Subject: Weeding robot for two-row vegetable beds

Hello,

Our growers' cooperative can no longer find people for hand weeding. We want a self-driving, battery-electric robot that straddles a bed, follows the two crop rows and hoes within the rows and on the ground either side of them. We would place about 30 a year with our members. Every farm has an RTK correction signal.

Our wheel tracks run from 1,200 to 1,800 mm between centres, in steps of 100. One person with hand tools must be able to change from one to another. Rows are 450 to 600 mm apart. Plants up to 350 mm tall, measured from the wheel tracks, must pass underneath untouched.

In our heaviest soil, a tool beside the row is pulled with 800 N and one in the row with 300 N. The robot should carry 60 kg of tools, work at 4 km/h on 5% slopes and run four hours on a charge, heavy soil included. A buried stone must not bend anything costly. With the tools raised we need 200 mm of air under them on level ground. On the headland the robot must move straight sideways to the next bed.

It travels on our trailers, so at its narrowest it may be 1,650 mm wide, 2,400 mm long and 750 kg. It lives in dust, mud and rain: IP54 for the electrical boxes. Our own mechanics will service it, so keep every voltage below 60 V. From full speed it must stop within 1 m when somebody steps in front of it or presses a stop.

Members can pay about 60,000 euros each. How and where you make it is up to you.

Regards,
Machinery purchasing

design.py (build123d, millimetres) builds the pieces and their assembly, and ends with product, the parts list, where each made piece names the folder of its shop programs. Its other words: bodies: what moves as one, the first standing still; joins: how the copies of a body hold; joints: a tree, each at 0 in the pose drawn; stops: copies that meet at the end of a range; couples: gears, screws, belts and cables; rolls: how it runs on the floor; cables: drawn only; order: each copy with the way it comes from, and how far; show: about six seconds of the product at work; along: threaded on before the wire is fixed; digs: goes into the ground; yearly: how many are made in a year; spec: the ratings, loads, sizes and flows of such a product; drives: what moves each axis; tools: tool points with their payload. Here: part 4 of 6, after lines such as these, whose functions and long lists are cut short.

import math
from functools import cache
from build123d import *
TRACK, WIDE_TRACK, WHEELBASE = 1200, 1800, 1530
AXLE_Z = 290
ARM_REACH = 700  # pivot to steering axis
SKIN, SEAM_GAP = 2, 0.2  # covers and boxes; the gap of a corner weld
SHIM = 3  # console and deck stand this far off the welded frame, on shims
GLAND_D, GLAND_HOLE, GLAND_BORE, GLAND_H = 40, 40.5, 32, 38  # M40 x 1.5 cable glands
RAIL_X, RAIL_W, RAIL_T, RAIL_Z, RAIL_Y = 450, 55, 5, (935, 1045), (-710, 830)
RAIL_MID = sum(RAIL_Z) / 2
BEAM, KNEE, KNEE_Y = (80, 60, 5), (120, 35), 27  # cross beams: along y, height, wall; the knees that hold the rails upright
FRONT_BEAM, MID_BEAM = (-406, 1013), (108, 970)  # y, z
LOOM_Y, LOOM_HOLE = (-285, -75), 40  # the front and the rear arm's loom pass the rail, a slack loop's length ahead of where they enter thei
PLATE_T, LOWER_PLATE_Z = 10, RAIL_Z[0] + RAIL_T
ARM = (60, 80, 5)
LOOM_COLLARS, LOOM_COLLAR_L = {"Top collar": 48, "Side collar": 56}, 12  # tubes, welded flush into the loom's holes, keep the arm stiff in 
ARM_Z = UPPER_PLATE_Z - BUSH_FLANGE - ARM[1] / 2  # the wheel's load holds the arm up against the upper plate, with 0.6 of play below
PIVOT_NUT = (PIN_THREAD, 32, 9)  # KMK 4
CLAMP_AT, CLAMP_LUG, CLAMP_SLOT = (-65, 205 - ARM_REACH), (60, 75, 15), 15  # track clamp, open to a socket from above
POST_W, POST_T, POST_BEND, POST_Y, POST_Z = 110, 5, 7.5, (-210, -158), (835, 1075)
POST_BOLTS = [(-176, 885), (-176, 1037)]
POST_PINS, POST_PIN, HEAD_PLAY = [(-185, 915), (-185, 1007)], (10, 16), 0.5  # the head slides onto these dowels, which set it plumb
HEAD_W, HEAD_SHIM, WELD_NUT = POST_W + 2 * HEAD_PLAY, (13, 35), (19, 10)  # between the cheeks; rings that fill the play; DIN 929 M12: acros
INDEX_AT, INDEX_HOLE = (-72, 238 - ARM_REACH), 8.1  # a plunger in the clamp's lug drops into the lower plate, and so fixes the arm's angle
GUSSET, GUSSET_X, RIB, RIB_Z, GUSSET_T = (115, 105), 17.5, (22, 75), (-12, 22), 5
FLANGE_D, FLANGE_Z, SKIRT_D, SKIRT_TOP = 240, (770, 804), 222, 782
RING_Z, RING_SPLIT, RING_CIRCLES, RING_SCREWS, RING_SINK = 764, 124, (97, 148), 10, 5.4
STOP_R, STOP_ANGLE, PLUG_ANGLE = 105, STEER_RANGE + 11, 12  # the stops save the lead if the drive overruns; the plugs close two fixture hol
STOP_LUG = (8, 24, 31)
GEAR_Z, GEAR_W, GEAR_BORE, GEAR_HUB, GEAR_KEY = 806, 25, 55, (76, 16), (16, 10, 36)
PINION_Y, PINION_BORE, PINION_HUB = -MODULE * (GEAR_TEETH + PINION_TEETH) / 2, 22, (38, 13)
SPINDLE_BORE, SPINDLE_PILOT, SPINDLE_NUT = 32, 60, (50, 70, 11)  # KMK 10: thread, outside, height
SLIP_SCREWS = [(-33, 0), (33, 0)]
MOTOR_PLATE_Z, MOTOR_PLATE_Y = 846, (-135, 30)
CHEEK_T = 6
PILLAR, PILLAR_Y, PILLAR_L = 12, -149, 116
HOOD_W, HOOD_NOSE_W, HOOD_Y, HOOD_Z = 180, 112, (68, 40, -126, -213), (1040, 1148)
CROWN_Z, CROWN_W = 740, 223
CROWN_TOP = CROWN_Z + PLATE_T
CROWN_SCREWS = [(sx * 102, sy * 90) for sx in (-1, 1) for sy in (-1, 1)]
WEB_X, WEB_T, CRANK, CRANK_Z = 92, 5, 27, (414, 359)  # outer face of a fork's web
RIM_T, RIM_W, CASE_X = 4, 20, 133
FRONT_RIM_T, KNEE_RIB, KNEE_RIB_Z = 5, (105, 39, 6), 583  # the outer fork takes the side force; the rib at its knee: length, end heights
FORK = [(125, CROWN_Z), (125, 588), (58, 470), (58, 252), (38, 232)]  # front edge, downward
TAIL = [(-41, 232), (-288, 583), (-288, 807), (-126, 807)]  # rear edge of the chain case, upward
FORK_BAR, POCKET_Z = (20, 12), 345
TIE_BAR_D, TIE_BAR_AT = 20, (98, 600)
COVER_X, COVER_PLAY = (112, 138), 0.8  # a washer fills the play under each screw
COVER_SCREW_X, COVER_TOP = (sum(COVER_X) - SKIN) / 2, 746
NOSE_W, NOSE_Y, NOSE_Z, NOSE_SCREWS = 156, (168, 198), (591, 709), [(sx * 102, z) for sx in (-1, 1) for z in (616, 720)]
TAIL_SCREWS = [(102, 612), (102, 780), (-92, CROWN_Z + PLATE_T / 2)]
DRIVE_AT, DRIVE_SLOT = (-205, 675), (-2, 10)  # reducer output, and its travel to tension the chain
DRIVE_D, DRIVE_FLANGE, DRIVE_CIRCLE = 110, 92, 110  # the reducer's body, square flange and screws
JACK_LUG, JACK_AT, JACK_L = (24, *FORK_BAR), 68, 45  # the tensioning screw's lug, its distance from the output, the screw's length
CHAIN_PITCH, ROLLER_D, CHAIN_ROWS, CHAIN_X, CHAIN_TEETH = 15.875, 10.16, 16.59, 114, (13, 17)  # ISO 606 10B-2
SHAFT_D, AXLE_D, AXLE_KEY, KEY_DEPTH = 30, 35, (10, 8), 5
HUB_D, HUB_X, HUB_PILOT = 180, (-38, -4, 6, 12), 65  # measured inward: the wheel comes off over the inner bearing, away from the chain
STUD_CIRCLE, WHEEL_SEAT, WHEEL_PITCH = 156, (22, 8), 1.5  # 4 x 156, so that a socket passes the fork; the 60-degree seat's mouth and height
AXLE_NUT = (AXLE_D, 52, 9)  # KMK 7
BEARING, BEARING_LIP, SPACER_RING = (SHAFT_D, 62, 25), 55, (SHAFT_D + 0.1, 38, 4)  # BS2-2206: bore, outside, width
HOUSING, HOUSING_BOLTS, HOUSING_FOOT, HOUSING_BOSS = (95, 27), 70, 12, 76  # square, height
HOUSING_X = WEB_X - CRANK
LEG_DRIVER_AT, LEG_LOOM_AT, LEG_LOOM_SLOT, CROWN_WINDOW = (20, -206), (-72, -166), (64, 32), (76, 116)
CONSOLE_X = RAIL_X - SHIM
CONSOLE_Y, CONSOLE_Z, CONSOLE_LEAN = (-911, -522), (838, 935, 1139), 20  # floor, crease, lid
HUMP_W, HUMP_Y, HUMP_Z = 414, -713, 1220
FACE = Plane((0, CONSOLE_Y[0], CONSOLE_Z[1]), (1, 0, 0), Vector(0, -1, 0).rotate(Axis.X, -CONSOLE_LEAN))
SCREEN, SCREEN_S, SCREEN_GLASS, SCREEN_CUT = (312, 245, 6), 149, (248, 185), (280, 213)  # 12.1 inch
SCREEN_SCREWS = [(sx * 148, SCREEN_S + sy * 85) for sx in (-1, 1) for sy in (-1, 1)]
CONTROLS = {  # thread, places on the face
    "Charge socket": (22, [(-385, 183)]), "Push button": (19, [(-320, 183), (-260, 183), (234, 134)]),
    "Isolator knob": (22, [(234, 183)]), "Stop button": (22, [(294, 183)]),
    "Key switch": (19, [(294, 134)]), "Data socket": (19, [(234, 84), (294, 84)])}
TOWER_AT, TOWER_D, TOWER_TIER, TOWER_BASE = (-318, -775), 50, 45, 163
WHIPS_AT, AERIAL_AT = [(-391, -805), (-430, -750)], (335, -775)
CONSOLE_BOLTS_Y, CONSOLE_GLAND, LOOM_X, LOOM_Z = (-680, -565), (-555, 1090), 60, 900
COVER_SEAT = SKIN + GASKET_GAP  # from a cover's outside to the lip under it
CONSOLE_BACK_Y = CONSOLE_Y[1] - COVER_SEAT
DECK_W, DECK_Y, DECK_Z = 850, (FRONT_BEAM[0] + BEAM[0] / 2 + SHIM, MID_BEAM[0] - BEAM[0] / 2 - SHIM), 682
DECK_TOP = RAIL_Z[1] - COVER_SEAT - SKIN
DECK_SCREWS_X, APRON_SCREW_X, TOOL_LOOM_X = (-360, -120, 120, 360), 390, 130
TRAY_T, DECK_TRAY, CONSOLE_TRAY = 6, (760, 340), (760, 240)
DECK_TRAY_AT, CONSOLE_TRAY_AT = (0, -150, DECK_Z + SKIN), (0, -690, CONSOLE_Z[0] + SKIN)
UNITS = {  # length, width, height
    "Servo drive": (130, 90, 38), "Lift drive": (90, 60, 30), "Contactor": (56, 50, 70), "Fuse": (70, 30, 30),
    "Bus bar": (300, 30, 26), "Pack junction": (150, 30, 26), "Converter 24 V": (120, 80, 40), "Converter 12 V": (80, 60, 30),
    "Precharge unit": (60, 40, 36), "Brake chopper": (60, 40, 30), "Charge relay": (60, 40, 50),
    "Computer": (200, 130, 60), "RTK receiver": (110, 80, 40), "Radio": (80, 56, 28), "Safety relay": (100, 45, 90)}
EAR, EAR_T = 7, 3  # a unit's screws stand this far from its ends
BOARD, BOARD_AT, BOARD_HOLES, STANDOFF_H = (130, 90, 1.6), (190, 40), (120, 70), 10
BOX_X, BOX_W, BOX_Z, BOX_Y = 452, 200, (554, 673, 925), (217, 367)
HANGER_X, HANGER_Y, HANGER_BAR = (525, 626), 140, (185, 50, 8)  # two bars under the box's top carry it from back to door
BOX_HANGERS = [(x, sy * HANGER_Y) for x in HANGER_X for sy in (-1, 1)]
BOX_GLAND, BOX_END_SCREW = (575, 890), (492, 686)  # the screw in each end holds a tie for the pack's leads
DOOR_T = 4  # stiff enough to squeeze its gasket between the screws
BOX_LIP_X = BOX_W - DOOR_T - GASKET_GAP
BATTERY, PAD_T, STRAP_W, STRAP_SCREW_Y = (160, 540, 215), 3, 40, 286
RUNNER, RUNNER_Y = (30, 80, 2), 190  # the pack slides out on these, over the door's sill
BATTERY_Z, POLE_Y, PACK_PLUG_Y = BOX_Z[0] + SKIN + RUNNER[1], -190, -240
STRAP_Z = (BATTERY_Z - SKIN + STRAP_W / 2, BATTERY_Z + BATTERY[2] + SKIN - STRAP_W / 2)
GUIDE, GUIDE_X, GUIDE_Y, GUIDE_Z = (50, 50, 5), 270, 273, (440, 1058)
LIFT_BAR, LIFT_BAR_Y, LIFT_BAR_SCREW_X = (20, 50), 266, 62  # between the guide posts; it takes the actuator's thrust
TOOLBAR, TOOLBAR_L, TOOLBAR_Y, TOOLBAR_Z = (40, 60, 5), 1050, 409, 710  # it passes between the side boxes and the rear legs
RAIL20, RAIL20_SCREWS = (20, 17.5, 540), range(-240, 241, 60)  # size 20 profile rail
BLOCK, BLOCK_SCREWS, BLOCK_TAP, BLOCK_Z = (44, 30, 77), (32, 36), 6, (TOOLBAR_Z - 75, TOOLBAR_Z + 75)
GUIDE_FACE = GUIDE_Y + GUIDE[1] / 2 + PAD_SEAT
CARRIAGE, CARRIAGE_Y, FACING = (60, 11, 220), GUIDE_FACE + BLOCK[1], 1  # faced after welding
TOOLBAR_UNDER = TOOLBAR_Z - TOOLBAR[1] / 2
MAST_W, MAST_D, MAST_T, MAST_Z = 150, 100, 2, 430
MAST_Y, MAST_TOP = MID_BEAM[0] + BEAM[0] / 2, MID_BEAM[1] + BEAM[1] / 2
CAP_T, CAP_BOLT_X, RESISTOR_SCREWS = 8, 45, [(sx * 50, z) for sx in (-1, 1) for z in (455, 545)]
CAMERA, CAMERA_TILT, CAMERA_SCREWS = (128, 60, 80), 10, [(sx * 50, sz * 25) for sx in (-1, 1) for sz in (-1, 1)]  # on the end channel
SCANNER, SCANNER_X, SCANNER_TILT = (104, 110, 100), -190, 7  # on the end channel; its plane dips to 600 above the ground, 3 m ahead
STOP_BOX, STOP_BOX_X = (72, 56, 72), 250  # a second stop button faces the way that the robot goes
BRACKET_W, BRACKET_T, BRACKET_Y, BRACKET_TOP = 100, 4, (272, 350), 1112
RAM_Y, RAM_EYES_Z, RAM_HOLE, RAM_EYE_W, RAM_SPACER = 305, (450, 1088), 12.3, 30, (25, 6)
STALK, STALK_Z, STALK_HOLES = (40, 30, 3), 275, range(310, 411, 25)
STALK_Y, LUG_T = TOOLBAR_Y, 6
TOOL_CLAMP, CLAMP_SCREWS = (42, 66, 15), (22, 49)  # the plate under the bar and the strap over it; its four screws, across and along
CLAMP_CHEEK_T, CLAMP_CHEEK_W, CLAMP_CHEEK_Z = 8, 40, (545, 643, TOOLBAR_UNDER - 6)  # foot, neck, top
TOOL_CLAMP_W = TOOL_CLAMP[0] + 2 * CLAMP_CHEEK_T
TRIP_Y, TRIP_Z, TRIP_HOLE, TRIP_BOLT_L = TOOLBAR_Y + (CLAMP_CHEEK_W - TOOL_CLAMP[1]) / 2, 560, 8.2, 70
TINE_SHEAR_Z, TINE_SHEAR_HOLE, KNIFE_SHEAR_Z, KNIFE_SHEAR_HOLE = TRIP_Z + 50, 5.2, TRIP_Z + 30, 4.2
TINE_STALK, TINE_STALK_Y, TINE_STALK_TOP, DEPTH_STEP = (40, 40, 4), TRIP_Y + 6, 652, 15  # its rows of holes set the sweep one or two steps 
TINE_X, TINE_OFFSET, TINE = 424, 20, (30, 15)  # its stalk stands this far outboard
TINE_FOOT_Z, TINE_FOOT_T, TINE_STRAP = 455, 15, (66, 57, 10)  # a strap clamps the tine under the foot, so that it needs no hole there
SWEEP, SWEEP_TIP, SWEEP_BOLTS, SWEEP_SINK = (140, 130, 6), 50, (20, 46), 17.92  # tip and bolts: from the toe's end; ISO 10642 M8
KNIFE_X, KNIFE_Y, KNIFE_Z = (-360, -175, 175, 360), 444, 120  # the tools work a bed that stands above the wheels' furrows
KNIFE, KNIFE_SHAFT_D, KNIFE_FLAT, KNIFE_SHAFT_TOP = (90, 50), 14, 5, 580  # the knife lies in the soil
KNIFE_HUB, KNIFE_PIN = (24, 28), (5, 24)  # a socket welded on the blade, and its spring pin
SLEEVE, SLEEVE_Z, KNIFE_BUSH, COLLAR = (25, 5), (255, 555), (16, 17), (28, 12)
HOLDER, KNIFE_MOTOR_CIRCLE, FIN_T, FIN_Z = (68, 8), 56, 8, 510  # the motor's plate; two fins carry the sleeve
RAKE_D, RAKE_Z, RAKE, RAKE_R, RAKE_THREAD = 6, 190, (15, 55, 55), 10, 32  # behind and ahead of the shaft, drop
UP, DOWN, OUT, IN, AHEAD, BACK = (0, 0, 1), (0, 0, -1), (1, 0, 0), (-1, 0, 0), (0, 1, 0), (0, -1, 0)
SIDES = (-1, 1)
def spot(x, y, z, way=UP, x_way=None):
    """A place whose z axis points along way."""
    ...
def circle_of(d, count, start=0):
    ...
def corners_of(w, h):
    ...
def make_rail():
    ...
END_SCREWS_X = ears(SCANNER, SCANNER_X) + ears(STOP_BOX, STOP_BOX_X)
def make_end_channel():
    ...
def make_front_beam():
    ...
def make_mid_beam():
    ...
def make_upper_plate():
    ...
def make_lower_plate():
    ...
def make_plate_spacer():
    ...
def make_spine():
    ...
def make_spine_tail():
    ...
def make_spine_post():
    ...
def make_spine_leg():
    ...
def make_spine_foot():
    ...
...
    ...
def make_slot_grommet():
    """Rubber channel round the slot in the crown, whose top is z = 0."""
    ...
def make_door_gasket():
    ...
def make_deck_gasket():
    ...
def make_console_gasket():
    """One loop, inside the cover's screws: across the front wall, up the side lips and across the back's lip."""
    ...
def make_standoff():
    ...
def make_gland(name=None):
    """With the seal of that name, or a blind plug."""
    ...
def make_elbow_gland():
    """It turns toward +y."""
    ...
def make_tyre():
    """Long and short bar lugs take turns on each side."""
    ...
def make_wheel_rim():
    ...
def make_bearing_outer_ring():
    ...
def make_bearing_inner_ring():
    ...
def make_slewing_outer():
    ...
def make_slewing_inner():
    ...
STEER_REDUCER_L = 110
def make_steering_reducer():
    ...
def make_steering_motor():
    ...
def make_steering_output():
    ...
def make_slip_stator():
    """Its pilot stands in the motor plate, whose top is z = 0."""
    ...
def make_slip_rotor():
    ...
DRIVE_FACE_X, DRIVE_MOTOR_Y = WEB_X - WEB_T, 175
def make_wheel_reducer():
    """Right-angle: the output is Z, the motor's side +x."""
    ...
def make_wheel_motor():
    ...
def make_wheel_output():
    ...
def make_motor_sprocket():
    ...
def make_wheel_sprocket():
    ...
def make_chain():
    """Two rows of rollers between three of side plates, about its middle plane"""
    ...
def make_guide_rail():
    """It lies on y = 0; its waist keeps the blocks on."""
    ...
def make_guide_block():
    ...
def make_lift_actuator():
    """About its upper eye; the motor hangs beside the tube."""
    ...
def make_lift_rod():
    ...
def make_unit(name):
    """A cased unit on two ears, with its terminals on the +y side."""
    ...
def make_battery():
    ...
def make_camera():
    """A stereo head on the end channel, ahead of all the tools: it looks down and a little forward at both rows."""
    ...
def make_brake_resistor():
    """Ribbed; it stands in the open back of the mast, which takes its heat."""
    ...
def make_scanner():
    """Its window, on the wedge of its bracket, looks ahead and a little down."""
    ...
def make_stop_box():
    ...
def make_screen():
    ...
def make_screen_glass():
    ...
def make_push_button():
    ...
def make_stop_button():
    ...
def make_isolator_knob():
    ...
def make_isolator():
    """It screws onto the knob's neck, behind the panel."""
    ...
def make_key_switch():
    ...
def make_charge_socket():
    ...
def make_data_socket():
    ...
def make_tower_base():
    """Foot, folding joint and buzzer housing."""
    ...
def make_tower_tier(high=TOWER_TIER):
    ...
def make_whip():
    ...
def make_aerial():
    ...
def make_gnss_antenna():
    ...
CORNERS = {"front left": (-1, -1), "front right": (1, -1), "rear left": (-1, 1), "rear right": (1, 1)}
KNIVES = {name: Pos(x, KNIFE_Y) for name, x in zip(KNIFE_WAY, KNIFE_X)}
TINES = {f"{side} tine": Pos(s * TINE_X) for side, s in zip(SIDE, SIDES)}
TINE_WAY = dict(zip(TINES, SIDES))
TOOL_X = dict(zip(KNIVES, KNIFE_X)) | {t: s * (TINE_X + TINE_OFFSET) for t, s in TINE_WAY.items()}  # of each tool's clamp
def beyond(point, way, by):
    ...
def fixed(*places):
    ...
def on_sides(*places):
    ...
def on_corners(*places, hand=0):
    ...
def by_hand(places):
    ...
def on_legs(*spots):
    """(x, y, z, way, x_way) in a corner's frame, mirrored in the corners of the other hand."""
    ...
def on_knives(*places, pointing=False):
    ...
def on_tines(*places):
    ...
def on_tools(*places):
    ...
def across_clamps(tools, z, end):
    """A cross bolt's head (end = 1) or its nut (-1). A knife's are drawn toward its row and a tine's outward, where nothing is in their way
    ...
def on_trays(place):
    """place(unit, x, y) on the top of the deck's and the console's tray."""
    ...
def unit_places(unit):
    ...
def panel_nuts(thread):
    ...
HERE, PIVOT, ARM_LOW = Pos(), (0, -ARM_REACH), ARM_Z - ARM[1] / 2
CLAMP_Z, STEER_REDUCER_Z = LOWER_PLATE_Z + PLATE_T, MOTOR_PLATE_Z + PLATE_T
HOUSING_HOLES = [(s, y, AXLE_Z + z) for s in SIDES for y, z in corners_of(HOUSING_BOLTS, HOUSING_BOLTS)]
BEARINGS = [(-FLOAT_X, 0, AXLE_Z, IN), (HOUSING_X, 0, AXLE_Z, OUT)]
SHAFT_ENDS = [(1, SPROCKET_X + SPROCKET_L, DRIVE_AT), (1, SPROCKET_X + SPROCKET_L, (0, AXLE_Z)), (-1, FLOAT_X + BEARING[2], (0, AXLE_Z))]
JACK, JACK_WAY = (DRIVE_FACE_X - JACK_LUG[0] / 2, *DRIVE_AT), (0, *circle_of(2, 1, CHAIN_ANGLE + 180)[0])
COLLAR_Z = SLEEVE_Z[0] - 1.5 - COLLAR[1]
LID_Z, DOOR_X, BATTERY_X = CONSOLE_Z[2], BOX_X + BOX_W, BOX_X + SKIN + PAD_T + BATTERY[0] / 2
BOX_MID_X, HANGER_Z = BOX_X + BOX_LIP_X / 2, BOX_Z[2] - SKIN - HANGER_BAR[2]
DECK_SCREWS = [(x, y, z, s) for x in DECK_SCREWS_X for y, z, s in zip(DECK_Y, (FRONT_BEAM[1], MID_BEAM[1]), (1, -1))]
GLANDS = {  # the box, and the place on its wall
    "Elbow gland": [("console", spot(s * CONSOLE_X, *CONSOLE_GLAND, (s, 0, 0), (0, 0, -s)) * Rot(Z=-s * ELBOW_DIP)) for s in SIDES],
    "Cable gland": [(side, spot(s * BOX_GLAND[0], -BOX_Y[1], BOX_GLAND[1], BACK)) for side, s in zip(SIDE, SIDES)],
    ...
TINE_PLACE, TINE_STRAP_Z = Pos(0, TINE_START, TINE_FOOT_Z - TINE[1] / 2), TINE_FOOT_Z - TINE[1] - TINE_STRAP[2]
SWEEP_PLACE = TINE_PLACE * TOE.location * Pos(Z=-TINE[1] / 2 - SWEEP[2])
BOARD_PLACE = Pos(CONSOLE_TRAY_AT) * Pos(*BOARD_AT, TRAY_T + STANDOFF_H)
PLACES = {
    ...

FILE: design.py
    "Arm gusset": on_corners(*[spot(s * GUSSET_X, POST_Y[0], ARM_LOW, OUT, BACK) for s in SIDES]),
    "Arm rib": on_corners(*[spot(s * ARM[0] / 2, POST_Y[0], ARM_Z + z, (0, 0, -s), (s, 0, 0)) for s in SIDES for z in RIB_Z]),
    "Clamp lug": by_hand(lambda h: [Pos(h * CLAMP_AT[0], CLAMP_AT[1], CLAMP_Z + CLAMP_LUG[2] / 2) * Rot(Y=90 - 90 * h)]),
    "Clamp washer": on_legs((*CLAMP_AT, CLAMP_Z + CLAMP_LUG[2])),
    "Clamp bolt": on_legs((*CLAMP_AT, CLAMP_Z + CLAMP_LUG[2] + WASHERS[12][2])),
    "Clamp nut": on_legs((*CLAMP_AT, LOWER_PLATE_Z, UP, (CLAMP_AT[0], CLAMP_AT[1] + ARM_REACH, 0))),
    "Index plunger": on_legs((*INDEX_AT, CLAMP_Z + CLAMP_LUG[2])),
    "Index pin": on_legs((*INDEX_AT, CLAMP_Z + CLAMP_LUG[2])),
    "Post pin": on_corners(*[spot(s * (HEAD_W / 2 + CHEEK_T), y, z, (-s, 0, 0)) for s in SIDES for y, z in POST_PINS]),
    "Head shim": on_corners(*[spot(s * POST_W / 2, y, z, (s, 0, 0)) for s in SIDES for y, z in POST_BOLTS]),
    "Head bolt": on_corners(*[spot(s * (HEAD_W / 2 + CHEEK_T), y, z, (s, 0, 0)) for s in SIDES for y, z in POST_BOLTS]),
    "Head nut": on_corners(*[spot(s * (POST_W / 2 - POST_T), y, z, (-s, 0, 0)) for s in SIDES for y, z in POST_BOLTS]),
    # steering heads
    "Steering flange": on_corners(HERE),
    "Head cheek": on_corners(*[Pos(s * (HEAD_W + CHEEK_T) / 2) for s in SIDES]),
    "Motor plate": on_corners(Pos(Z=MOTOR_PLATE_Z)),
    "Slip ring": on_corners(Pos(Z=STEER_REDUCER_Z)),
    "Slip ring rotor": on_corners(Pos(Z=STEER_REDUCER_Z)),
    "Slip ring screw": on_corners(*[Pos(x, y, STEER_REDUCER_Z + EAR_T) for x, y in SLIP_SCREWS]),
    "Gear guard": on_corners(HERE),
    "Hood foot": on_corners(Pos(Z=FLANGE_Z[1])),
    "Hood pillar": on_corners(*[Pos(s * PILLAR_X, PILLAR_Y, HOOD_Z[1] - SKIN - PILLAR_L) for s in SIDES]),
    "Slewing outer ring": on_corners(Pos(Z=RING_Z)),
    "Slewing inner ring": on_corners(Pos(Z=RING_Z)),
    "Ring screw": on_corners(*[spot(x, y, RING_Z + RING_SINK, DOWN) for x, y in RING_OUTER_SCREWS]),
    "Stop screw": on_corners(*[Pos(x, y, FLANGE_Z[1]) for x, y in STOP_SCREWS]),
    "Plug screw": on_corners(*[Pos(x, y, FLANGE_Z[1]) for x, y in PLUG_SCREWS]),
    "Spindle": on_corners(HERE),
    "Gear key": on_corners(spot(GEAR_KEY_FLOOR, 0, GEAR_KEY_Z, OUT, UP)),
    "Steering gear": on_corners(Pos(Z=GEAR_Z)),
    "Spindle nut": on_corners(Pos(Z=GEAR_Z + GEAR_W)),
    "Steering reducer": on_corners(Pos(0, PINION_Y, STEER_REDUCER_Z)),
    "Steering motor": on_corners(Pos(0, PINION_Y, STEER_REDUCER_Z + STEER_REDUCER_L)),
    "Steering output": on_corners(spot(0, PINION_Y, STEER_REDUCER_Z, UP, AHEAD)),
    "Steering screw": on_corners(*[Pos(x, y + PINION_Y, STEER_REDUCER_Z + 10) for x, y in REDUCER_SCREWS]),
    "Steering pinion": on_corners(spot(0, PINION_Y, GEAR_Z, UP, AHEAD)),
    "Pinion screw": on_corners(spot(0, PINION_Y - PINION_BORE / 2 - 7.99, GEAR_Z + PINION_SCREW_Z, BACK)),
    "Hood wall": on_corners(HERE),
    "Hood roof": on_corners(HERE),
    "Hood screw": on_corners(*[Pos(s * PILLAR_X, PILLAR_Y, HOOD_Z[1]) for s in SIDES]),
    # legs
    "Crown": by_hand(lambda h: [Pos(Z=CROWN_Z + PLATE_T / 2) * Rot(Y=90 - 90 * h)]),
    "Stop lug": on_corners(Pos(0, STOP_R + 4 - STOP_LUG[1] / 2, CROWN_TOP)),
    "Slot grommet": on_legs((*LEG_LOOM_AT, CROWN_TOP)),
    "Spindle screw": on_corners(*[spot(x, y, CROWN_Z, DOWN) for x, y in RING_INNER_SCREWS]),
    "Crown screw": on_legs(*[(x, y, CROWN_TOP) for x, y in CROWN_SCREWS]),
    "Fork bar": on_legs(*[(s * (WEB_X + FORK_BAR[0] / 2), 0, CROWN_Z - FORK_BAR[1]) for s in SIDES]),
    "Inner web": on_legs((0, 0, 0, UP, IN)),
    "Inner rim R": on_legs((0, 0, 0, UP, IN)),
    "Inner rim L": on_legs((0, 0, 0, UP, OUT)),
    "Fork rib": on_legs((-HOUSING_X - RIM_W / 2, 0, POCKET_Z)),
    **{f"{name} {letter}": on_corners(HERE, hand=h) for name in ("Outer web", "Front rim", "Rear rim", "Tail cover")
       for letter, h in (("R", 1), ("L", -1))},
    "Knee rib": by_hand(lambda h: [Pos(h * WEB_X, KNEE_RIB_Y, KNEE_RIB_Z) * Rot(Y=90 - 90 * h)]),
    "Tail cheek": on_legs(((SKIN - CROWN_W) / 2, 0, 0)),
    "Tie bar": on_corners(*[spot(0, s * TIE_BAR_AT[0], TIE_BAR_AT[1], OUT) for s in SIDES]),
    "Tie screw": on_legs(*[(s * WEB_X, t * TIE_BAR_AT[0], TIE_BAR_AT[1], (s, 0, 0)) for s in SIDES for t in SIDES]),
    "Bearing housing": on_legs(*[(s * HOUSING_X, 0, AXLE_Z, (s, 0, 0)) for s in SIDES]),
    "Bearing outer ring": on_legs(*BEARINGS),
    "Bearing inner ring": on_legs(*BEARINGS),
    "Spacer ring": on_legs((-AXLE_SHOULDERS[1], 0, AXLE_Z, IN), (HOUSING_X + BEARING[2], 0, AXLE_Z, OUT)),
    "Bearing bolt": on_legs(*[(s * (HOUSING_X + HOUSING_FOOT), y, z, (s, 0, 0)) for s, y, z in HOUSING_HOLES]),
    "Bearing nut": on_legs(*[(s * (HOUSING_X - WEB_T), y, z, (-s, 0, 0)) for s, y, z in HOUSING_HOLES]),
    "Axle": on_legs((0, 0, AXLE_Z, IN)),

    "Hub key": on_legs((-HUB_KEY[1], AXLE_D / 2 - KEY_DEPTH, AXLE_Z, AHEAD)),
    "Hub": on_legs((0, 0, AXLE_Z, IN)),
    "Axle nut": on_legs((-HUB_X[3], 0, AXLE_Z, IN)),
    "Wheel rim": on_legs((0, 0, AXLE_Z, IN)),
    "Tyre": [(c, spot(sx * TRACK / 2, sy * WHEELBASE / 2, AXLE_Z, OUT)) for c, (sx, sy) in CORNERS.items()],
    "Wheel bolt": on_legs(*[(-HUB_X[2] - WHEEL_SEAT[1], y, AXLE_Z + z, IN) for y, z in circle_of(STUD_CIRCLE, 4, 45)]),
    "Wheel reducer": on_legs((0, *DRIVE_AT, OUT)),
    "Wheel motor": on_legs((0, DRIVE_AT[0] + DRIVE_MOTOR_Y, DRIVE_AT[1], AHEAD, OUT)),
    "Wheel output": on_legs((0, *DRIVE_AT, OUT)),
    "Jack lug": on_legs((*beyond(JACK, JACK_WAY, JACK_AT), JACK_WAY)),
    "Jack nut": on_legs((*beyond(JACK, JACK_WAY, JACK_AT + JACK_LUG[2]), JACK_WAY)),
    "Jack screw": on_legs((*beyond(JACK, JACK_WAY, DRIVE_D / 2 + JACK_L), JACK_WAY)),
    "Reducer washer": on_legs(*[(WEB_X, DRIVE_AT[0] + y, DRIVE_AT[1] + z, OUT) for y, z in DRIVE_SCREWS]),
    "Reducer screw": on_legs(*[(WEB_X + WASHERS[8][2], DRIVE_AT[0] + y, DRIVE_AT[1] + z, OUT) for y, z in DRIVE_SCREWS]),
    "Motor sprocket": on_legs((SPROCKET_X, *DRIVE_AT, OUT)),
    "Wheel sprocket": on_legs((SPROCKET_X, 0, AXLE_Z, OUT)),
    "End washer": on_legs(*[(s * x, *at, (s, 0, 0)) for s, x, at in SHAFT_ENDS]),
    "End screw": on_legs(*[(s * (x + 3), *at, (s, 0, 0)) for s, x, at in SHAFT_ENDS]),
    "Chain": on_legs((CHAIN_X, 0, 0)),
    "Wheel drive": by_hand(lambda h: [Pos(h * LEG_DRIVER_AT[0], LEG_DRIVER_AT[1], CROWN_TOP) * Rot(Z=90 * h)]),
    "Drive screw": on_legs(*[(x, y, CROWN_TOP + EAR_T) for x, y in LEG_DRIVER_SCREWS]),
    "Cover plate": on_legs((COVER_X[1] - SKIN / 2, 0, 0)),
    "Upper band": on_legs((sum(BAND_X) / 2, 0, 0)),
    "Lower band": on_legs((sum(BAND_X) / 2, 0, 0)),
    "Cover washer": on_legs(*[(COVER_SCREW_X, *at, way) for at, way in cover_screws()]),
    "Cover screw": on_legs(*[(*beyond((COVER_SCREW_X, *at), way, SKIN + COVER_PLAY), way) for at, way in cover_screws()]),
    "Nose cover": on_corners(HERE),
    "Nose screw": on_corners(*[spot(x, FORK[0][0] + SKIN, z, AHEAD) for x, z in NOSE_SCREWS]),
    "Tail screw": on_legs(*[(x, TAIL[1][0] - SKIN, z, BACK) for x, z in TAIL_SCREWS]),
    # console
    "Console tub": fixed(HERE),
    "Console back": fixed(Pos(0, CONSOLE_BACK_Y)),
    "Console gasket": fixed(HERE),
    "Console face": fixed(HERE),
    "Console lid": fixed(HERE),
    "Hump cheek": fixed(*[Pos(s * (HUMP_W - SKIN) / 2) for s in SIDES]),
    "Console screw": fixed(*[spot(*point, way) for point, way in CONSOLE_SCREWS]),
    "Rivet nut": [("console", spot(*beyond(point, way, -COVER_SEAT), way)) for point, way in CONSOLE_SCREWS]
                 + [("deck", Pos(x, y, DECK_TOP + SKIN)) for x, y in DECK_LID_SCREWS]
                 + on_sides(*[spot(BOX_X + BOX_LIP_X, y, z, OUT) for y, z in door_screws()],
                            *[spot(BOX_X + SKIN, s * STRAP_SCREW_Y, z, OUT) for z in STRAP_Z for s in SIDES]),
    "Console shim": fixed(*[spot(s * CONSOLE_X, y, RAIL_MID, (s, 0, 0)) for s in SIDES for y in CONSOLE_BOLTS_Y]),
    "Console bolt": fixed(*[spot(s * (CONSOLE_X - SKIN), y, RAIL_MID, (-s, 0, 0)) for s in SIDES for y in CONSOLE_BOLTS_Y]),
    "Console nut": fixed(*[spot(s * (RAIL_X + RAIL_T), y, RAIL_MID, (s, 0, 0)) for s in SIDES for y in CONSOLE_BOLTS_Y]),
    "Screen": fixed(FACE.location * Pos(0, SCREEN_S)),
    "Screen glass": fixed(FACE.location * Pos(0, SCREEN_S, SCREEN[2] - 1.5)),
    "Screen screw": fixed(*[FACE.location * spot(x, s, -SKIN, DOWN) for x, s in SCREEN_SCREWS]),
    **{name: fixed(*[FACE.location * Pos(x, s) for x, s in points]) for name, (_, points) in CONTROLS.items()},
    "Isolator": fixed(FACE.location * spot(*CONTROLS["Isolator knob"][1][0], -SKIN, DOWN)),
    "Panel nut M19": fixed(*panel_nuts(19)),
    "Panel nut M22": fixed(*panel_nuts(22), spot(*TOWER_AT, LID_Z - SKIN, DOWN)),
    "Panel nut M12": fixed(spot(*AERIAL_AT, LID_Z - SKIN, DOWN)),
    "Tower base": fixed(Pos(*TOWER_AT, LID_Z)),
    **{name: fixed(Pos(*TOWER_AT, LID_Z + TOWER_BASE + k * TOWER_TIER)) for k, name in enumerate(("Green lamp", "Amber lamp", "Red lamp", "Tower cap"))},
    "Whip antenna": fixed(*[Pos(*at, LID_Z) for at in WHIPS_AT]),
    "Radio antenna": fixed(Pos(*AERIAL_AT, LID_Z)),
    **GLANDS,
    "Gland nut": [(tag, place * spot(0, 0, -SKIN, DOWN)) for places in GLANDS.values() for tag, place in places],
    # electrics
    "Console tray": fixed(Pos(CONSOLE_TRAY_AT)),
    "Deck tray": fixed(Pos(DECK_TRAY_AT)),
    "Tray screw": [(tag, spot(x, y, z - SKIN, DOWN))
                   for tag, size, at in (("deck", DECK_TRAY, DECK_TRAY_AT), ("console", CONSOLE_TRAY, CONSOLE_TRAY_AT))
                   for x, y, z in tray_screws(size, at)],
    **{name: unit_places(name) for name in UNITS},
    "Unit screw": [("console" if p.position.Y < CONSOLE_Y[1] else "deck", p)
                   for p in on_trays(lambda name, x, y: [Pos(*screw, EAR_T) for screw in unit_screws(name, x, y)])],
    "IO board": fixed(BOARD_PLACE),
    "Standoff": fixed(*[BOARD_PLACE * Pos(x, y, -STANDOFF_H) for x, y in corners_of(*BOARD_HOLES)]),
    "Board screw": fixed(*[BOARD_PLACE * Pos(x, y, BOARD[2]) for x, y in corners_of(*BOARD_HOLES)]),
    # deck and side boxes
    "Deck tub": fixed(HERE),
    "Deck end": fixed(*[Pos(s * (DECK_W - SKIN) / 2) for s in SIDES]),
    "Deck rim": fixed(Pos(Z=DECK_TOP)),
    "Deck gasket": fixed(Pos(Z=DECK_TOP + SKIN)),
    "Deck lid": fixed(HERE),
    "Deck apron": fixed(Pos(Z=RAIL_Z[1] - SKIN)),
    "Deck shim": fixed(*[spot(x, y, z, (0, -s, 0)) for x, y, z, s in DECK_SCREWS]),
    "Deck screw": fixed(*[spot(x, y + s * SKIN, z, (0, s, 0)) for x, y, z, s in DECK_SCREWS]),
    "Lid screw": fixed(*[Pos(x, y, RAIL_Z[1]) for x, y in DECK_LID_SCREWS]),
    "Apron screw": fixed(*[Pos(s * APRON_SCREW_X, FRONT_BEAM[0], RAIL_Z[1]) for s in SIDES]),
    "Side box": on_sides(Pos(BOX_X)),
    "Box back": on_sides(Pos(BOX_X)),
    "Door gasket": on_sides(Pos(BOX_X + BOX_LIP_X)),
    "Box door": on_sides(Pos(DOOR_X - DOOR_T)),
    "Door screw": on_sides(*[spot(DOOR_X, y, z, OUT) for y, z in door_screws()]),
    "Box end screw": on_sides(*[spot(BOX_END_SCREW[0], s * BOX_Y[1], BOX_END_SCREW[1], (0, s, 0)) for s in SIDES]),
    "Box end nut": on_sides(*[spot(BOX_END_SCREW[0], s * (BOX_Y[1] - SKIN), BOX_END_SCREW[1], (0, -s, 0)) for s in SIDES]),
    "Box spacer": on_sides(*[Pos(x, y, BOX_Z[2]) for x, y in BOX_HANGERS]),
    "Hanger bar": on_sides(*[Pos(BOX_MID_X, s * HANGER_Y, HANGER_Z) for s in SIDES]),
    "Box washer": on_sides(*[spot(x, y, HANGER_Z, DOWN) for x, y in BOX_HANGERS]),
    "Box screw": on_sides(*[spot(x, y, HANGER_Z - 2, DOWN) for x, y in BOX_HANGERS]),
    "Battery runner": on_sides(*[Pos(BOX_MID_X, s * RUNNER_Y, BATTERY_Z - RUNNER[1] / 2) for s in SIDES]),
    "Battery pad": on_sides(*[spot(BOX_X + SKIN, 0, BATTERY_Z + BATTERY[2] / 2 + s * (BATTERY[2] / 2 - STRAP_W), OUT) for s in SIDES]),
    "Battery": on_sides(Pos(BATTERY_X, 0, BATTERY_Z)),
    "Battery strap": on_sides(*[spot(BOX_X + SKIN, 0, z, way) for z, way in zip(STRAP_Z, (DOWN, UP))]),
    "Strap screw": on_sides(*[spot(BOX_X + SKIN + COVER_SEAT, s * STRAP_SCREW_Y, z, OUT) for z in STRAP_Z for s in SIDES]),
    # lift
    "Mast": fixed(Pos(0, MAST_Y)),
    "Mast cap": fixed(Pos(Z=MAST_TOP)),
    "Top bracket": fixed(HERE),
    "Mast bolt": fixed(*[Pos(s * CAP_BOLT_X, MID_BEAM[0], MAST_TOP + CAP_T) for s in SIDES]),
    "Mast nut": fixed(*[spot(s * CAP_BOLT_X, MID_BEAM[0], MAST_TOP - BEAM[2], DOWN) for s in SIDES]),
    "Cap screw": fixed(*[Pos(s * LIFT_BAR_SCREW_X, LIFT_BAR_Y, MAST_TOP + CAP_T) for s in SIDES]),
    "Brake resistor": fixed(Pos(0, MAST_Y + MAST_T)),
    "Resistor screw": fixed(*[spot(x, MAST_Y, z, BACK) for x, z in RESISTOR_SCREWS]),
    "Camera": fixed(Pos(0, RAIL_Y[1], RAIL_MID)),
    "Camera screw": fixed(*[spot(x, RAIL_Y[1] - RAIL_T, RAIL_MID + z, BACK) for x, z in CAMERA_SCREWS]),
    "Scanner": fixed(Pos(SCANNER_X, RAIL_Y[1], RAIL_MID)),
    "Stop box": fixed(Pos(STOP_BOX_X, RAIL_Y[1], RAIL_MID)),
    "End stop button": fixed(spot(STOP_BOX_X, RAIL_Y[1] + STOP_BOX[1], RAIL_MID, AHEAD)),
    "Ear screw": fixed(*[spot(x, RAIL_Y[1] + EAR_T, RAIL_MID, AHEAD) for x in END_SCREWS_X]),
    "Guide rail": fixed(*[Pos(s * GUIDE_X, GUIDE_FACE, TOOLBAR_Z) for s in SIDES]),
    "Rail screw": fixed(*[spot(s * GUIDE_X, GUIDE_FACE + 9, TOOLBAR_Z + z, AHEAD) for s in SIDES for z in RAIL20_SCREWS]),
    "Guide block": fixed(*[Pos(s * GUIDE_X, GUIDE_FACE, z) for s in SIDES for z in BLOCK_Z]),
    "Carriage plate": fixed(*[Pos(s * GUIDE_X, CARRIAGE_Y, TOOLBAR_Z) for s in SIDES]),
    "Carriage screw": fixed(*[spot(s * GUIDE_X + x, CARRIAGE_Y + CARRIAGE[1], z, AHEAD) for s in SIDES for x, z in CARRIAGE_SCREWS]),
    "Carriage web": fixed(*[Pos(s * GUIDE_X, TOOLBAR_Y, TOOLBAR_Z) for s in SIDES]),
    "Toolbar": fixed(Pos(0, TOOLBAR_Y, TOOLBAR_Z)),
    "Centre stalk": fixed(Pos(0, STALK_Y, STALK_Z)),
    "Ram lug": fixed(*[Pos(s * (STALK[0] + LUG_T) / 2, RAM_Y, RAM_EYES_Z[0]) for s in SIDES]),
    "Lift actuator": fixed(Pos(0, RAM_Y, RAM_EYES_Z[1])),
    "Lift rod": fixed(Pos(0, RAM_Y, RAM_EYES_Z[0])),
    "Ram spacer": fixed(*[spot(s * RAM_EYE_W / 2, RAM_Y, RAM_EYES_Z[1], (s, 0, 0)) for s in SIDES]),
    "Ram washer": fixed(*[spot(s * (RAM_EYE_W / 2 + k * WASHERS[12][2]), RAM_Y, RAM_EYES_Z[0], (s, 0, 0)) for k in range(2) for s in SIDES]),
    "Upper ram bolt": fixed(spot(-BRACKET_W / 2, RAM_Y, RAM_EYES_Z[1], IN)),
    "Lower ram bolt": fixed(spot(-STALK[0] / 2 - LUG_T, RAM_Y, RAM_EYES_Z[0], IN)),
    "Ram nut": [("upper", spot(BRACKET_W / 2, RAM_Y, RAM_EYES_Z[1], OUT)), ("lower", spot(STALK[0] / 2 + LUG_T, RAM_Y, RAM_EYES_Z[0], OUT))],
    # tools
    "Tool clamp": on_tools(Pos(0, TOOLBAR_Y, TOOLBAR_UNDER - TOOL_CLAMP[2])),
    "Clamp cheek": on_tools(*[Pos(s * (TOOL_CLAMP_W - CLAMP_CHEEK_T) / 2, TRIP_Y) for s in SIDES]),
    "Clamp strap": on_tools(Pos(0, TOOLBAR_Y, TOOLBAR_UNDER + TOOLBAR[1])),
    "Clamp screw": on_tools(*[Pos(x, TOOLBAR_Y + y, TOOLBAR_UNDER + TOOLBAR[1] + TOOL_CLAMP[2]) for x, y in corners_of(*CLAMP_SCREWS)]),
    "Trip bolt": across_clamps(KNIVES | TINES, TRIP_Z, 1),
    "Trip nut": across_clamps(KNIVES | TINES, TRIP_Z, -1),
    "Tine shear bolt": across_clamps(TINES, TINE_SHEAR_Z, 1),
    "Tine shear nut": across_clamps(TINES, TINE_SHEAR_Z, -1),
    "Knife shear bolt": across_clamps(KNIVES, KNIFE_SHEAR_Z, 1),
    "Knife shear nut": across_clamps(KNIVES, KNIFE_SHEAR_Z, -1),
    "Tine stalk": [(t, Pos(TOOL_X[t], TINE_STALK_Y, TINE_STALK_Z)) for t in TINES],
    "Tine foot": [(t, TINES[t] * Pos(Z=TINE_FOOT_Z + TINE_FOOT_T / 2) * Rot(Y=90 - 90 * s)) for t, s in TINE_WAY.items()],
    "Tine": on_tines(TINE_PLACE),
    "Tine strap": on_tines(Pos(Z=TINE_STRAP_Z)),
    "Tine bolt": on_tines(*[Pos(x, y, TINE_STALK_Z) for x, y in TINE_BOLTS]),
    "Tine nut": on_tines(*[spot(x, y, TINE_STRAP_Z, DOWN) for x, y in TINE_BOLTS]),
    "Sweep": on_tines(SWEEP_PLACE),
    "Sweep bolt": on_tines(*[SWEEP_PLACE * spot(-a, 0, 0, DOWN) for a in SWEEP_BOLTS]),
    "Sweep nut": on_tines(*[SWEEP_PLACE * Pos(-a, 0, SWEEP[2] + TINE[1]) for a in SWEEP_BOLTS]),
    "Knife holder": on_knives(Pos(Z=HOLDER_Z)),
    "Knife fin": on_knives(*[Pos(s * (SLEEVE[0] + FIN_T) / 2) for s in SIDES]),
    "Knife sleeve": on_knives(Pos(Z=SLEEVE_Z[0])),
    "Knife bush": on_knives(Pos(Z=SLEEVE_Z[0]), spot(0, 0, SLEEVE_Z[1], DOWN)),
    "Knife motor": on_knives(Pos(Z=SLEEVE_Z[1]), pointing=True),
    "Knife motor screw": on_knives(*[spot(x, y, HOLDER_Z, DOWN) for x, y in KNIFE_MOTOR_SCREWS]),
    "Knife output": on_knives(Pos(Z=SLEEVE_Z[1]), pointing=True),
    "Knife shaft": on_knives(Pos(Z=KNIFE_SHAFT_Z), pointing=True),
    "Knife clip": on_knives(Pos(Z=CLIP_Z + 0.05)),
    "Knife collar": on_knives(Pos(Z=COLLAR_Z), pointing=True),
    "Collar screw": on_knives(spot(KNIFE_SHAFT_D / 2 + 7.99, 0, COLLAR_Z + COLLAR[1] / 2, OUT), pointing=True),
    "Knife": on_knives(Pos(Z=KNIFE_Z), pointing=True),
    "Knife hub": on_knives(Pos(Z=KNIFE_SHAFT_Z), pointing=True),
    "Knife pin": on_knives(spot(KNIFE_PIN[1] / 2, 0, KNIFE_SHAFT_Z + KNIFE_HUB[1] / 2, IN), pointing=True),
    "Rake wire": on_knives(Pos(Z=RAKE_Z) * Rot(Z=180), pointing=True),
    "Rake nut": on_knives(*[spot(-s * KNIFE_FLAT, 0, RAKE_Z, (-s, 0, 0)) for s in SIDES], pointing=True),
}

# Every screw without a self-locking nut is set with medium threadlocker. Head and clamp bolts are class 10.9, the slewing rings' screws 12.9.
# The tools' cross bolts are only drawn up snug.
STANDARD = {
    "Spine screw": "ISO4762 M5x12", "Antenna screw": "ISO4762 M8x16", "Pivot washer": "ISO7089 M20", "Clamp washer": "ISO7089 M12",
    "Clamp bolt": "ISO4017 M12x35", "Post pin": "ISO2338 10x16", "Head bolt": "ISO4017 M12x25",
    "Ring screw": "ISO4762 M5x25", "Stop screw": "ISO7380 M8x30", "Plug screw": "ISO7380 M6x10", "Slip ring screw": "ISO4762 M4x12",
    "Steering screw": "ISO4762 M6x20", "Pinion screw": "ISO4026 M5x8", "Hood screw": "ISO7380 M5x10", "Spindle screw": "ISO4762 M5x30",
    "Crown screw": "ISO7380 M10x20", "Tie screw": "ISO4762 M8x20", "Bearing bolt": "ISO4762 M10x30", "Bearing nut": "ISO10511 M10",
    "Reducer washer": "ISO7089 M8", "Reducer screw": "ISO4762 M8x20", "Jack screw": f"ISO4017 M8x{JACK_L}", "Jack nut": "ISO4032 M8",
    "End screw": "ISO7380 M8x16", "Drive screw": "ISO4762 M4x8", "Cover washer": "ISO7089 M4", "Cover screw": "ISO7380 M4x8",
    "Nose screw": "ISO7380 M4x6", "Tail screw": "ISO7380 M4x6", "Console screw": "ISO7380 M5x12", "Console bolt": "ISO4762 M8x25",
    "Console nut": "ISO10511 M8", "Screen screw": "ISO7380 M4x6", "Tray screw": "ISO7380 M5x8", "Unit screw": "ISO4762 M4x8",
    "Board screw": "ISO7380 M3x6", "Deck screw": "ISO4762 M5x12", "Lid screw": "ISO7380 M5x12", "Apron screw": "ISO7380 M5x8",
    "Door screw": "ISO7380 M5x16", "Box screw": "ISO4762 M8x35", "Strap screw": "ISO4762 M5x12", "Mast bolt": "ISO4017 M10x30",
    "Mast nut": "ISO10511 M10", "Cap screw": "ISO7380 M8x20", "Resistor screw": "ISO4762 M6x12", "Camera screw": "ISO4762 M6x12",
    "Rail screw": "ISO4762 M5x16", "Carriage screw": "ISO4762 M5x16", "Upper ram bolt": "ISO4017 M12x120", "Lower ram bolt": "ISO4017 M12x70",
    "Ram washer": "ISO7089 M12", "Ram nut": "ISO10511 M12", "Clamp screw": "ISO4762 M8x90", "Trip nut": "ISO10511 M8",
    "Tine shear nut": "ISO10511 M5", "Knife shear nut": "ISO10511 M4", "Ear screw": "ISO4762 M5x8",
    "Box end screw": "ISO7380 M5x12", "Box end nut": "ISO10511 M5",
    "Tine bolt": "ISO4017 M10x55", "Tine nut": "ISO10511 M10", "Sweep bolt": "ISO10642 M8x35", "Sweep nut": "ISO10511 M8",
    "Knife motor screw": "ISO4762 M5x16", "Knife clip": "DIN6799 12", "Collar screw": "ISO4026 M6x8", "Rake nut": "ISO10511 M6"}


def copies(name, piece=None):
    piece = make_standard(STANDARD[name]) if piece is None else piece
    return [place * piece for _, place in PLACES[name]]


if __name__ == "__main__":
    assembly = Compound(children=[
        *copies("Rail", make_rail()),  # Rail
        *copies("End channel", make_end_channel()),  # End channel
        *copies("Front beam", make_front_beam()),  # Front beam
        *copies("Mid beam", make_mid_beam()),  # Mid beam
        *copies("Beam knee", make_beam_knee()),  # Beam knee
        *copies("Rail grommet", make_grommet(LOOM_HOLE, RAIL_T)),  # Rail grommet
        *copies("Lower plate", make_lower_plate()),  # Lower plate
        *copies("Upper plate", make_upper_plate()),  # Upper plate
        *copies("Plate spacer", make_plate_spacer()),  # Plate spacer
        *copies("Guide post", make_guide_post()),  # Guide post
        *copies("Rail pad", make_rail_pad()),  # Rail pad
        *copies("Guide plate", make_guide_plate()),  # Guide plate
        *copies("Lift bar", make_lift_bar()),  # Lift bar
        *copies("Spine", make_spine()),  # Spine
        *copies("Spine tail", make_spine_tail()),  # Spine tail
        *copies("Spine post", make_spine_post()),  # Spine post
        *copies("Spine leg", make_spine_leg()),  # Spine leg
        *copies("Spine foot", make_spine_foot()),  # Spine foot
        *copies("Spine screw"),  # Spine screw
        *copies("Antenna post", make_antenna_post()),  # Antenna post
        *copies("Antenna screw"),  # Antenna screw
        *copies("GNSS antenna", make_gnss_antenna()),  # GNSS antenna
        *copies("Pivot pin", make_pivot_pin()),  # Pivot pin
        *copies("Pivot washer"),  # Pivot washer
        *copies("Pivot nut", make_lock_nut(*PIVOT_NUT)),  # Pivot nut

        *copies("Arm R", make_arm(1)),  # Arm R
        *copies("Arm L", make_arm(-1)),  # Arm L
        *copies("Top collar", make_loom_collar("Top collar")),  # Top collar
        *copies("Side collar", make_loom_collar("Side collar")),  # Side collar
        *copies("Pivot boss", make_pivot_boss()),  # Pivot boss
        *copies("Pivot bush", make_pivot_bush()),  # Pivot bush
        *copies("Grommet", make_grommet(LOOM_HOLE, LOOM_COLLAR_L)),  # Grommet
        *copies("Head post", make_head_post()),  # Head post
        *copies("Arm gusset", make_arm_gusset()),  # Arm gusset
        *copies("Arm rib", make_arm_rib()),  # Arm rib
        *copies("Clamp lug", make_clamp_lug()),  # Clamp lug
        *copies("Clamp washer"),  # Clamp washer
        *copies("Clamp bolt"),  # Clamp bolt
        *copies("Clamp nut", make_t_nut()),  # Clamp nut
        *copies("Index plunger", make_plunger_body()),  # Index plunger
        *copies("Index pin", make_plunger_pin()),  # Index pin
        *copies("Post pin"),  # Post pin
        *copies("Head shim", make_ring(*HEAD_SHIM, HEAD_PLAY)),  # Head shim
        *copies("Head bolt"),  # Head bolt
        *copies("Head nut", make_weld_nut()),  # Head nut
        *copies("Steering flange", make_steering_flange()),  # Steering flange
        *copies("Head cheek", make_head_cheek()),  # Head cheek
        *copies("Motor plate", make_motor_plate()),  # Motor plate
        *copies("Slip ring", make_slip_stator()),  # Slip ring
        *copies("Slip ring rotor", make_slip_rotor()),  # Slip ring rotor
        *copies("Slip ring screw"),  # Slip ring screw
        *copies("Gear guard", make_gear_guard()),  # Gear guard
        *copies("Hood foot", make_hood_foot()),  # Hood foot
        *copies("Hood pillar", make_hood_pillar()),  # Hood pillar
        *copies("Slewing outer ring", make_slewing_outer()),  # Slewing outer ring
        *copies("Slewing inner ring", make_slewing_inner()),  # Slewing inner ring
        *copies("Ring screw"),  # Ring screw
        *copies("Stop screw"),  # Stop screw
        *copies("Plug screw"),  # Plug screw
        *copies("Spindle", make_spindle()),  # Spindle
        *copies("Gear key", make_key(*GEAR_KEY)),  # Gear key
        *copies("Steering gear", make_steering_gear()),  # Steering gear
        *copies("Spindle nut", make_lock_nut(*SPINDLE_NUT)),  # Spindle nut
        *copies("Steering reducer", make_steering_reducer()),  # Steering reducer
        *copies("Steering motor", make_steering_motor()),  # Steering motor
        *copies("Steering output", make_steering_output()),  # Steering output
        *copies("Steering screw"),  # Steering screw
        *copies("Steering pinion", make_steering_pinion()),  # Steering pinion
        *copies("Pinion screw"),  # Pinion screw
        *copies("Hood wall", make_hood_wall()),  # Hood wall
        *copies("Hood roof", make_hood_roof()),  # Hood roof
        *copies("Hood screw"),  # Hood screw
        *copies("Crown", make_crown()),  # Crown
        *copies("Stop lug", make_stop_lug()),  # Stop lug
        *copies("Slot grommet", make_slot_grommet()),  # Slot grommet
        *copies("Spindle screw"),  # Spindle screw
        *copies("Crown screw"),  # Crown screw
        *copies("Fork bar", make_fork_bar()),  # Fork bar
        *copies("Inner web", make_inner_web()),  # Inner web
        *copies("Inner rim R", make_inner_rim(1)),  # Inner rim R
        *copies("Inner rim L", make_inner_rim(-1)),  # Inner rim L
        *copies("Fork rib", make_fork_rib()),  # Fork rib
        *copies("Outer web R", make_outer_web(1)),  # Outer web R
        *copies("Outer web L", make_outer_web(-1)),  # Outer web L
        *copies("Front rim R", make_front_rim(1)),  # Front rim R
        *copies("Front rim L", make_front_rim(-1)),  # Front rim L
        *copies("Rear rim R", make_rear_rim(1)),  # Rear rim R
        *copies("Rear rim L", make_rear_rim(-1)),  # Rear rim L
        *copies("Knee rib", make_knee_rib()),  # Knee rib
        *copies("Tail cover R", make_tail_cover(1)),  # Tail cover R
        *copies("Tail cover L", make_tail_cover(-1)),  # Tail cover L
        *copies("Tail cheek", make_tail_cheek()),  # Tail cheek
        *copies("Tie bar", make_tie_bar()),  # Tie bar
        *copies("Tie screw"),  # Tie screw
        *copies("Bearing housing", make_bearing_housing()),  # Bearing housing
        *copies("Bearing outer ring", make_bearing_outer_ring()),  # Bearing outer ring
        *copies("Bearing inner ring", make_bearing_inner_ring()),  # Bearing inner ring
        *copies("Spacer ring", make_ring(*SPACER_RING)),  # Spacer ring
        *copies("Bearing bolt"),  # Bearing bolt
        *copies("Bearing nut"),  # Bearing nut
        *copies("Axle", make_axle()),  # Axle
        *copies("Hub key", make_key(*AXLE_KEY, HUB_KEY[0])),  # Hub key
        *copies("Hub", make_hub()),  # Hub
        *copies("Axle nut", make_lock_nut(*AXLE_NUT)),  # Axle nut
        *copies("Wheel rim", make_wheel_rim()),  # Wheel rim
        *copies("Tyre", make_tyre()),  # Tyre
        *copies("Wheel bolt", make_wheel_bolt()),  # Wheel bolt
        *copies("Wheel reducer", make_wheel_reducer()),  # Wheel reducer
        *copies("Wheel motor", make_wheel_motor()),  # Wheel motor
        *copies("Wheel output", make_wheel_output()),  # Wheel output
        *copies("Jack lug", make_jack_lug()),  # Jack lug
        *copies("Jack nut"),  # Jack nut
        *copies("Jack screw"),  # Jack screw
        *copies("Reducer washer"),  # Reducer washer
        *copies("Reducer screw"),  # Reducer screw
        *copies("Motor sprocket", make_motor_sprocket()),  # Motor sprocket
        *copies("Wheel sprocket", make_wheel_sprocket()),  # Wheel sprocket
        *copies("End washer", make_ring(8.4, SPACER_RING[1], 3)),  # End washer
        *copies("End screw"),  # End screw
        *copies("Chain", make_chain()),  # Chain
        *copies("Wheel drive", make_unit("Servo drive")),  # Wheel drive
        *copies("Drive screw"),  # Drive screw
        *copies("Cover plate", make_cover_plate()),  # Cover plate
        *copies("Upper band", make_upper_band()),  # Upper band
        *copies("Lower band", make_lower_band()),  # Lower band
        *copies("Cover washer"),  # Cover washer
        *copies("Cover screw"),  # Cover screw
        *copies("Nose cover", make_nose_cover()),  # Nose cover
        *copies("Nose screw"),  # Nose screw
        *copies("Tail screw"),  # Tail screw
        *copies("Console tub", make_console_tub()),  # Console tub
        *copies("Console back", make_console_back()),  # Console back
        *copies("Console gasket", make_console_gasket()),  # Console gasket
        *copies("Console face", make_console_face()),  # Console face
        *copies("Console lid", make_console_lid()),  # Console lid
        *copies("Hump cheek", make_hump_cheek()),  # Hump cheek
        *copies("Console screw"),  # Console screw
        *copies("Rivet nut", make_rivet_nut()),  # Rivet nut
        *copies("Console shim", make_ring(8.4, 32, SHIM)),  # Console shim
        *copies("Console bolt"),  # Console bolt
        *copies("Console nut"),  # Console nut
        *copies("Screen", make_screen()),  # Screen
        *copies("Screen glass", make_screen_glass()),  # Screen glass
        *copies("Screen screw"),  # Screen screw
        *copies("Charge socket", make_charge_socket()),  # Charge socket
        *copies("Push button", make_push_button()),  # Push button
        *copies("Isolator knob", make_isolator_knob()),  # Isolator knob
        *copies("Stop button", make_stop_button()),  # Stop button
        *copies("Key switch", make_key_switch()),  # Key switch
        *copies("Data socket", make_data_socket()),  # Data socket
        *copies("Isolator", make_isolator()),  # Isolator
        *copies("Panel nut M19", make_panel_nut(19)),  # Panel nut M19
        *copies("Panel nut M22", make_panel_nut(22)),  # Panel nut M22
        *copies("Panel nut M12", make_panel_nut(12)),  # Panel nut M12
        *copies("Tower base", make_tower_base()),  # Tower base
        *copies("Green lamp", make_tower_tier()),  # Green lamp
        *copies("Amber lamp", make_tower_tier()),  # Amber lamp
        *copies("Red lamp", make_tower_tier()),  # Red lamp
        *copies("Tower cap", make_tower_tier(7)),  # Tower cap
        *copies("Whip antenna", make_whip()),  # Whip antenna
        *copies("Radio antenna", make_aerial()),  # Radio antenna
        *copies("Cable gland", make_gland("Cable gland")),  # Cable gland
        *copies("Elbow gland", make_elbow_gland()),  # Elbow gland
        *copies("Arm gland", make_gland("Arm gland")),  # Arm gland
        *copies("Power gland", make_gland("Power gland")),  # Power gland
        *copies("Control gland", make_gland("Control gland")),  # Control gland
        *copies("Tool gland", make_gland("Tool gland")),  # Tool gland
        *copies("Antenna gland", make_gland("Antenna gland")),  # Antenna gland
        *copies("Blind plug", make_gland()),  # Blind plug
        *copies("Gland nut", make_panel_nut(GLAND_D)),  # Gland nut
        *copies("Console tray", make_console_tray()),  # Console tray
        *copies("Deck tray", make_deck_tray()),  # Deck tray
        *copies("Tray screw"),  # Tray screw
        *copies("Servo drive", make_unit("Servo drive")),  # Servo drive
        *copies("Lift drive", make_unit("Lift drive")),  # Lift drive
        *copies("Contactor", make_unit("Contactor")),  # Contactor
        *copies("Precharge unit", make_unit("Precharge unit")),  # Precharge unit
        *copies("Brake chopper", make_unit("Brake chopper")),  # Brake chopper
        *copies("Fuse", make_unit("Fuse")),  # Fuse
        *copies("Bus bar", make_unit("Bus bar")),  # Bus bar
        *copies("Pack junction", make_unit("Pack junction")),  # Pack junction
        *copies("Charge relay", make_unit("Charge relay")),  # Charge relay
        *copies("Converter 24 V", make_unit("Converter 24 V")),  # Converter 24 V
        *copies("Converter 12 V", make_unit("Converter 12 V")),  # Converter 12 V
        *copies("Computer", make_unit("Computer")),  # Computer
        *copies("RTK receiver", make_unit("RTK receiver")),  # RTK receiver
        *copies("Radio", make_unit("Radio")),  # Radio
        *copies("Safety relay", make_unit("Safety relay")),  # Safety relay
        *copies("Unit screw"),  # Unit screw
        *copies("IO board", make_io_board()),  # IO board
        *copies("Standoff", make_standoff()),  # Standoff
        *copies("Board screw"),  # Board screw
        *copies("Deck tub", make_deck_tub()),  # Deck tub
        *copies("Deck end", make_deck_end()),  # Deck end
        *copies("Deck rim", make_deck_rim()),  # Deck rim
        *copies("Deck gasket", make_deck_gasket()),  # Deck gasket
        *copies("Deck lid", make_deck_lid()),  # Deck lid
        *copies("Deck apron", make_deck_apron()),  # Deck apron
        *copies("Deck shim", make_ring(5.3, 20, SHIM)),  # Deck shim
        *copies("Deck screw"),  # Deck screw
        *copies("Lid screw"),  # Lid screw
        *copies("Apron screw"),  # Apron screw
        *copies("Side box", make_side_box()),  # Side box
        *copies("Box back", make_box_back()),  # Box back
        *copies("Door gasket", make_door_gasket()),  # Door gasket
        *copies("Box door", make_box_door()),  # Box door
        *copies("Door screw"),  # Door screw
        *copies("Box end screw"),  # Box end screw
        *copies("Box end nut"),  # Box end nut
        *copies("Box spacer", make_box_spacer()),  # Box spacer
        *copies("Hanger bar", make_hanger_bar()),  # Hanger bar
        *copies("Box washer", make_ring(8.4, 24, 2)),  # Box washer
        *copies("Box screw"),  # Box screw
        *copies("Battery runner", make_battery_runner()),  # Battery runner
        *copies("Battery pad", make_battery_pad()),  # Battery pad
        *copies("Battery", make_battery()),  # Battery
        *copies("Battery strap", make_battery_strap()),  # Battery strap
        *copies("Strap screw"),  # Strap screw
        *copies("Mast", make_mast()),  # Mast
        *copies("Mast cap", make_mast_cap()),  # Mast cap
        *copies("Top bracket", make_top_bracket()),  # Top bracket
        *copies("Mast bolt"),  # Mast bolt
        *copies("Mast nut"),  # Mast nut
        *copies("Cap screw"),  # Cap screw
        *copies("Brake resistor", make_brake_resistor()),  # Brake resistor
        *copies("Resistor screw"),  # Resistor screw
        *copies("Camera", make_camera()),  # Camera
        *copies("Camera screw"),  # Camera screw
        *copies("Scanner", make_scanner()),  # Scanner
        *copies("Stop box", make_stop_box()),  # Stop box
        *copies("End stop button", make_stop_button()),  # End stop button
        *copies("Ear screw"),  # Ear screw
        *copies("Guide rail", make_guide_rail()),  # Guide rail
        *copies("Rail screw"),  # Rail screw
        *copies("Guide block", make_guide_block()),  # Guide block
        *copies("Carriage plate", make_carriage_plate()),  # Carriage plate
        *copies("Carriage screw"),  # Carriage screw
        *copies("Carriage web", make_carriage_web()),  # Carriage web
        *copies("Toolbar", make_toolbar()),  # Toolbar
        *copies("Centre stalk", make_centre_stalk()),  # Centre stalk
        *copies("Ram lug", make_ram_lug()),  # Ram lug
        *copies("Lift actuator", make_lift_actuator()),  # Lift actuator
        *copies("Lift rod", make_lift_rod()),  # Lift rod
        *copies("Ram spacer", make_ram_spacer()),  # Ram spacer
        *copies("Ram washer"),  # Ram washer
        *copies("Upper ram bolt"),  # Upper ram bolt
        *copies("Lower ram bolt"),  # Lower ram bolt
        *copies("Ram nut"),  # Ram nut
        *copies("Tool clamp", make_tool_clamp()),  # Tool clamp
        *copies("Clamp cheek", make_clamp_cheek()),  # Clamp cheek
        *copies("Clamp strap", make_clamp_strap()),  # Clamp strap
        *copies("Clamp screw"),  # Clamp screw
        *copies("Trip bolt", make_standard(f"ISO4017 M8x{TRIP_BOLT_L}")),  # Trip bolt
        *copies("Trip nut"),  # Trip nut
        *copies("Tine shear bolt", make_shear_bolt("Tine shear bolt")),  # Tine shear bolt
        *copies("Tine shear nut"),  # Tine shear nut
        *copies("Knife shear bolt", make_shear_bolt("Knife shear bolt")),  # Knife shear bolt
        *copies("Knife shear nut"),  # Knife shear nut
        *copies("Tine stalk", make_tine_stalk()),  # Tine stalk
        *copies("Tine foot", make_tine_foot()),  # Tine foot
        *copies("Tine", make_tine()),  # Tine
        *copies("Tine strap", make_tine_strap()),  # Tine strap
        *copies("Tine bolt"),  # Tine bolt
        *copies("Tine nut"),  # Tine nut
        *copies("Sweep", make_sweep()),  # Sweep
        *copies("Sweep bolt"),  # Sweep bolt
        *copies("Sweep nut"),  # Sweep nut
        *copies("Knife holder", make_knife_holder()),  # Knife holder
        *copies("Knife fin", make_knife_fin()),  # Knife fin
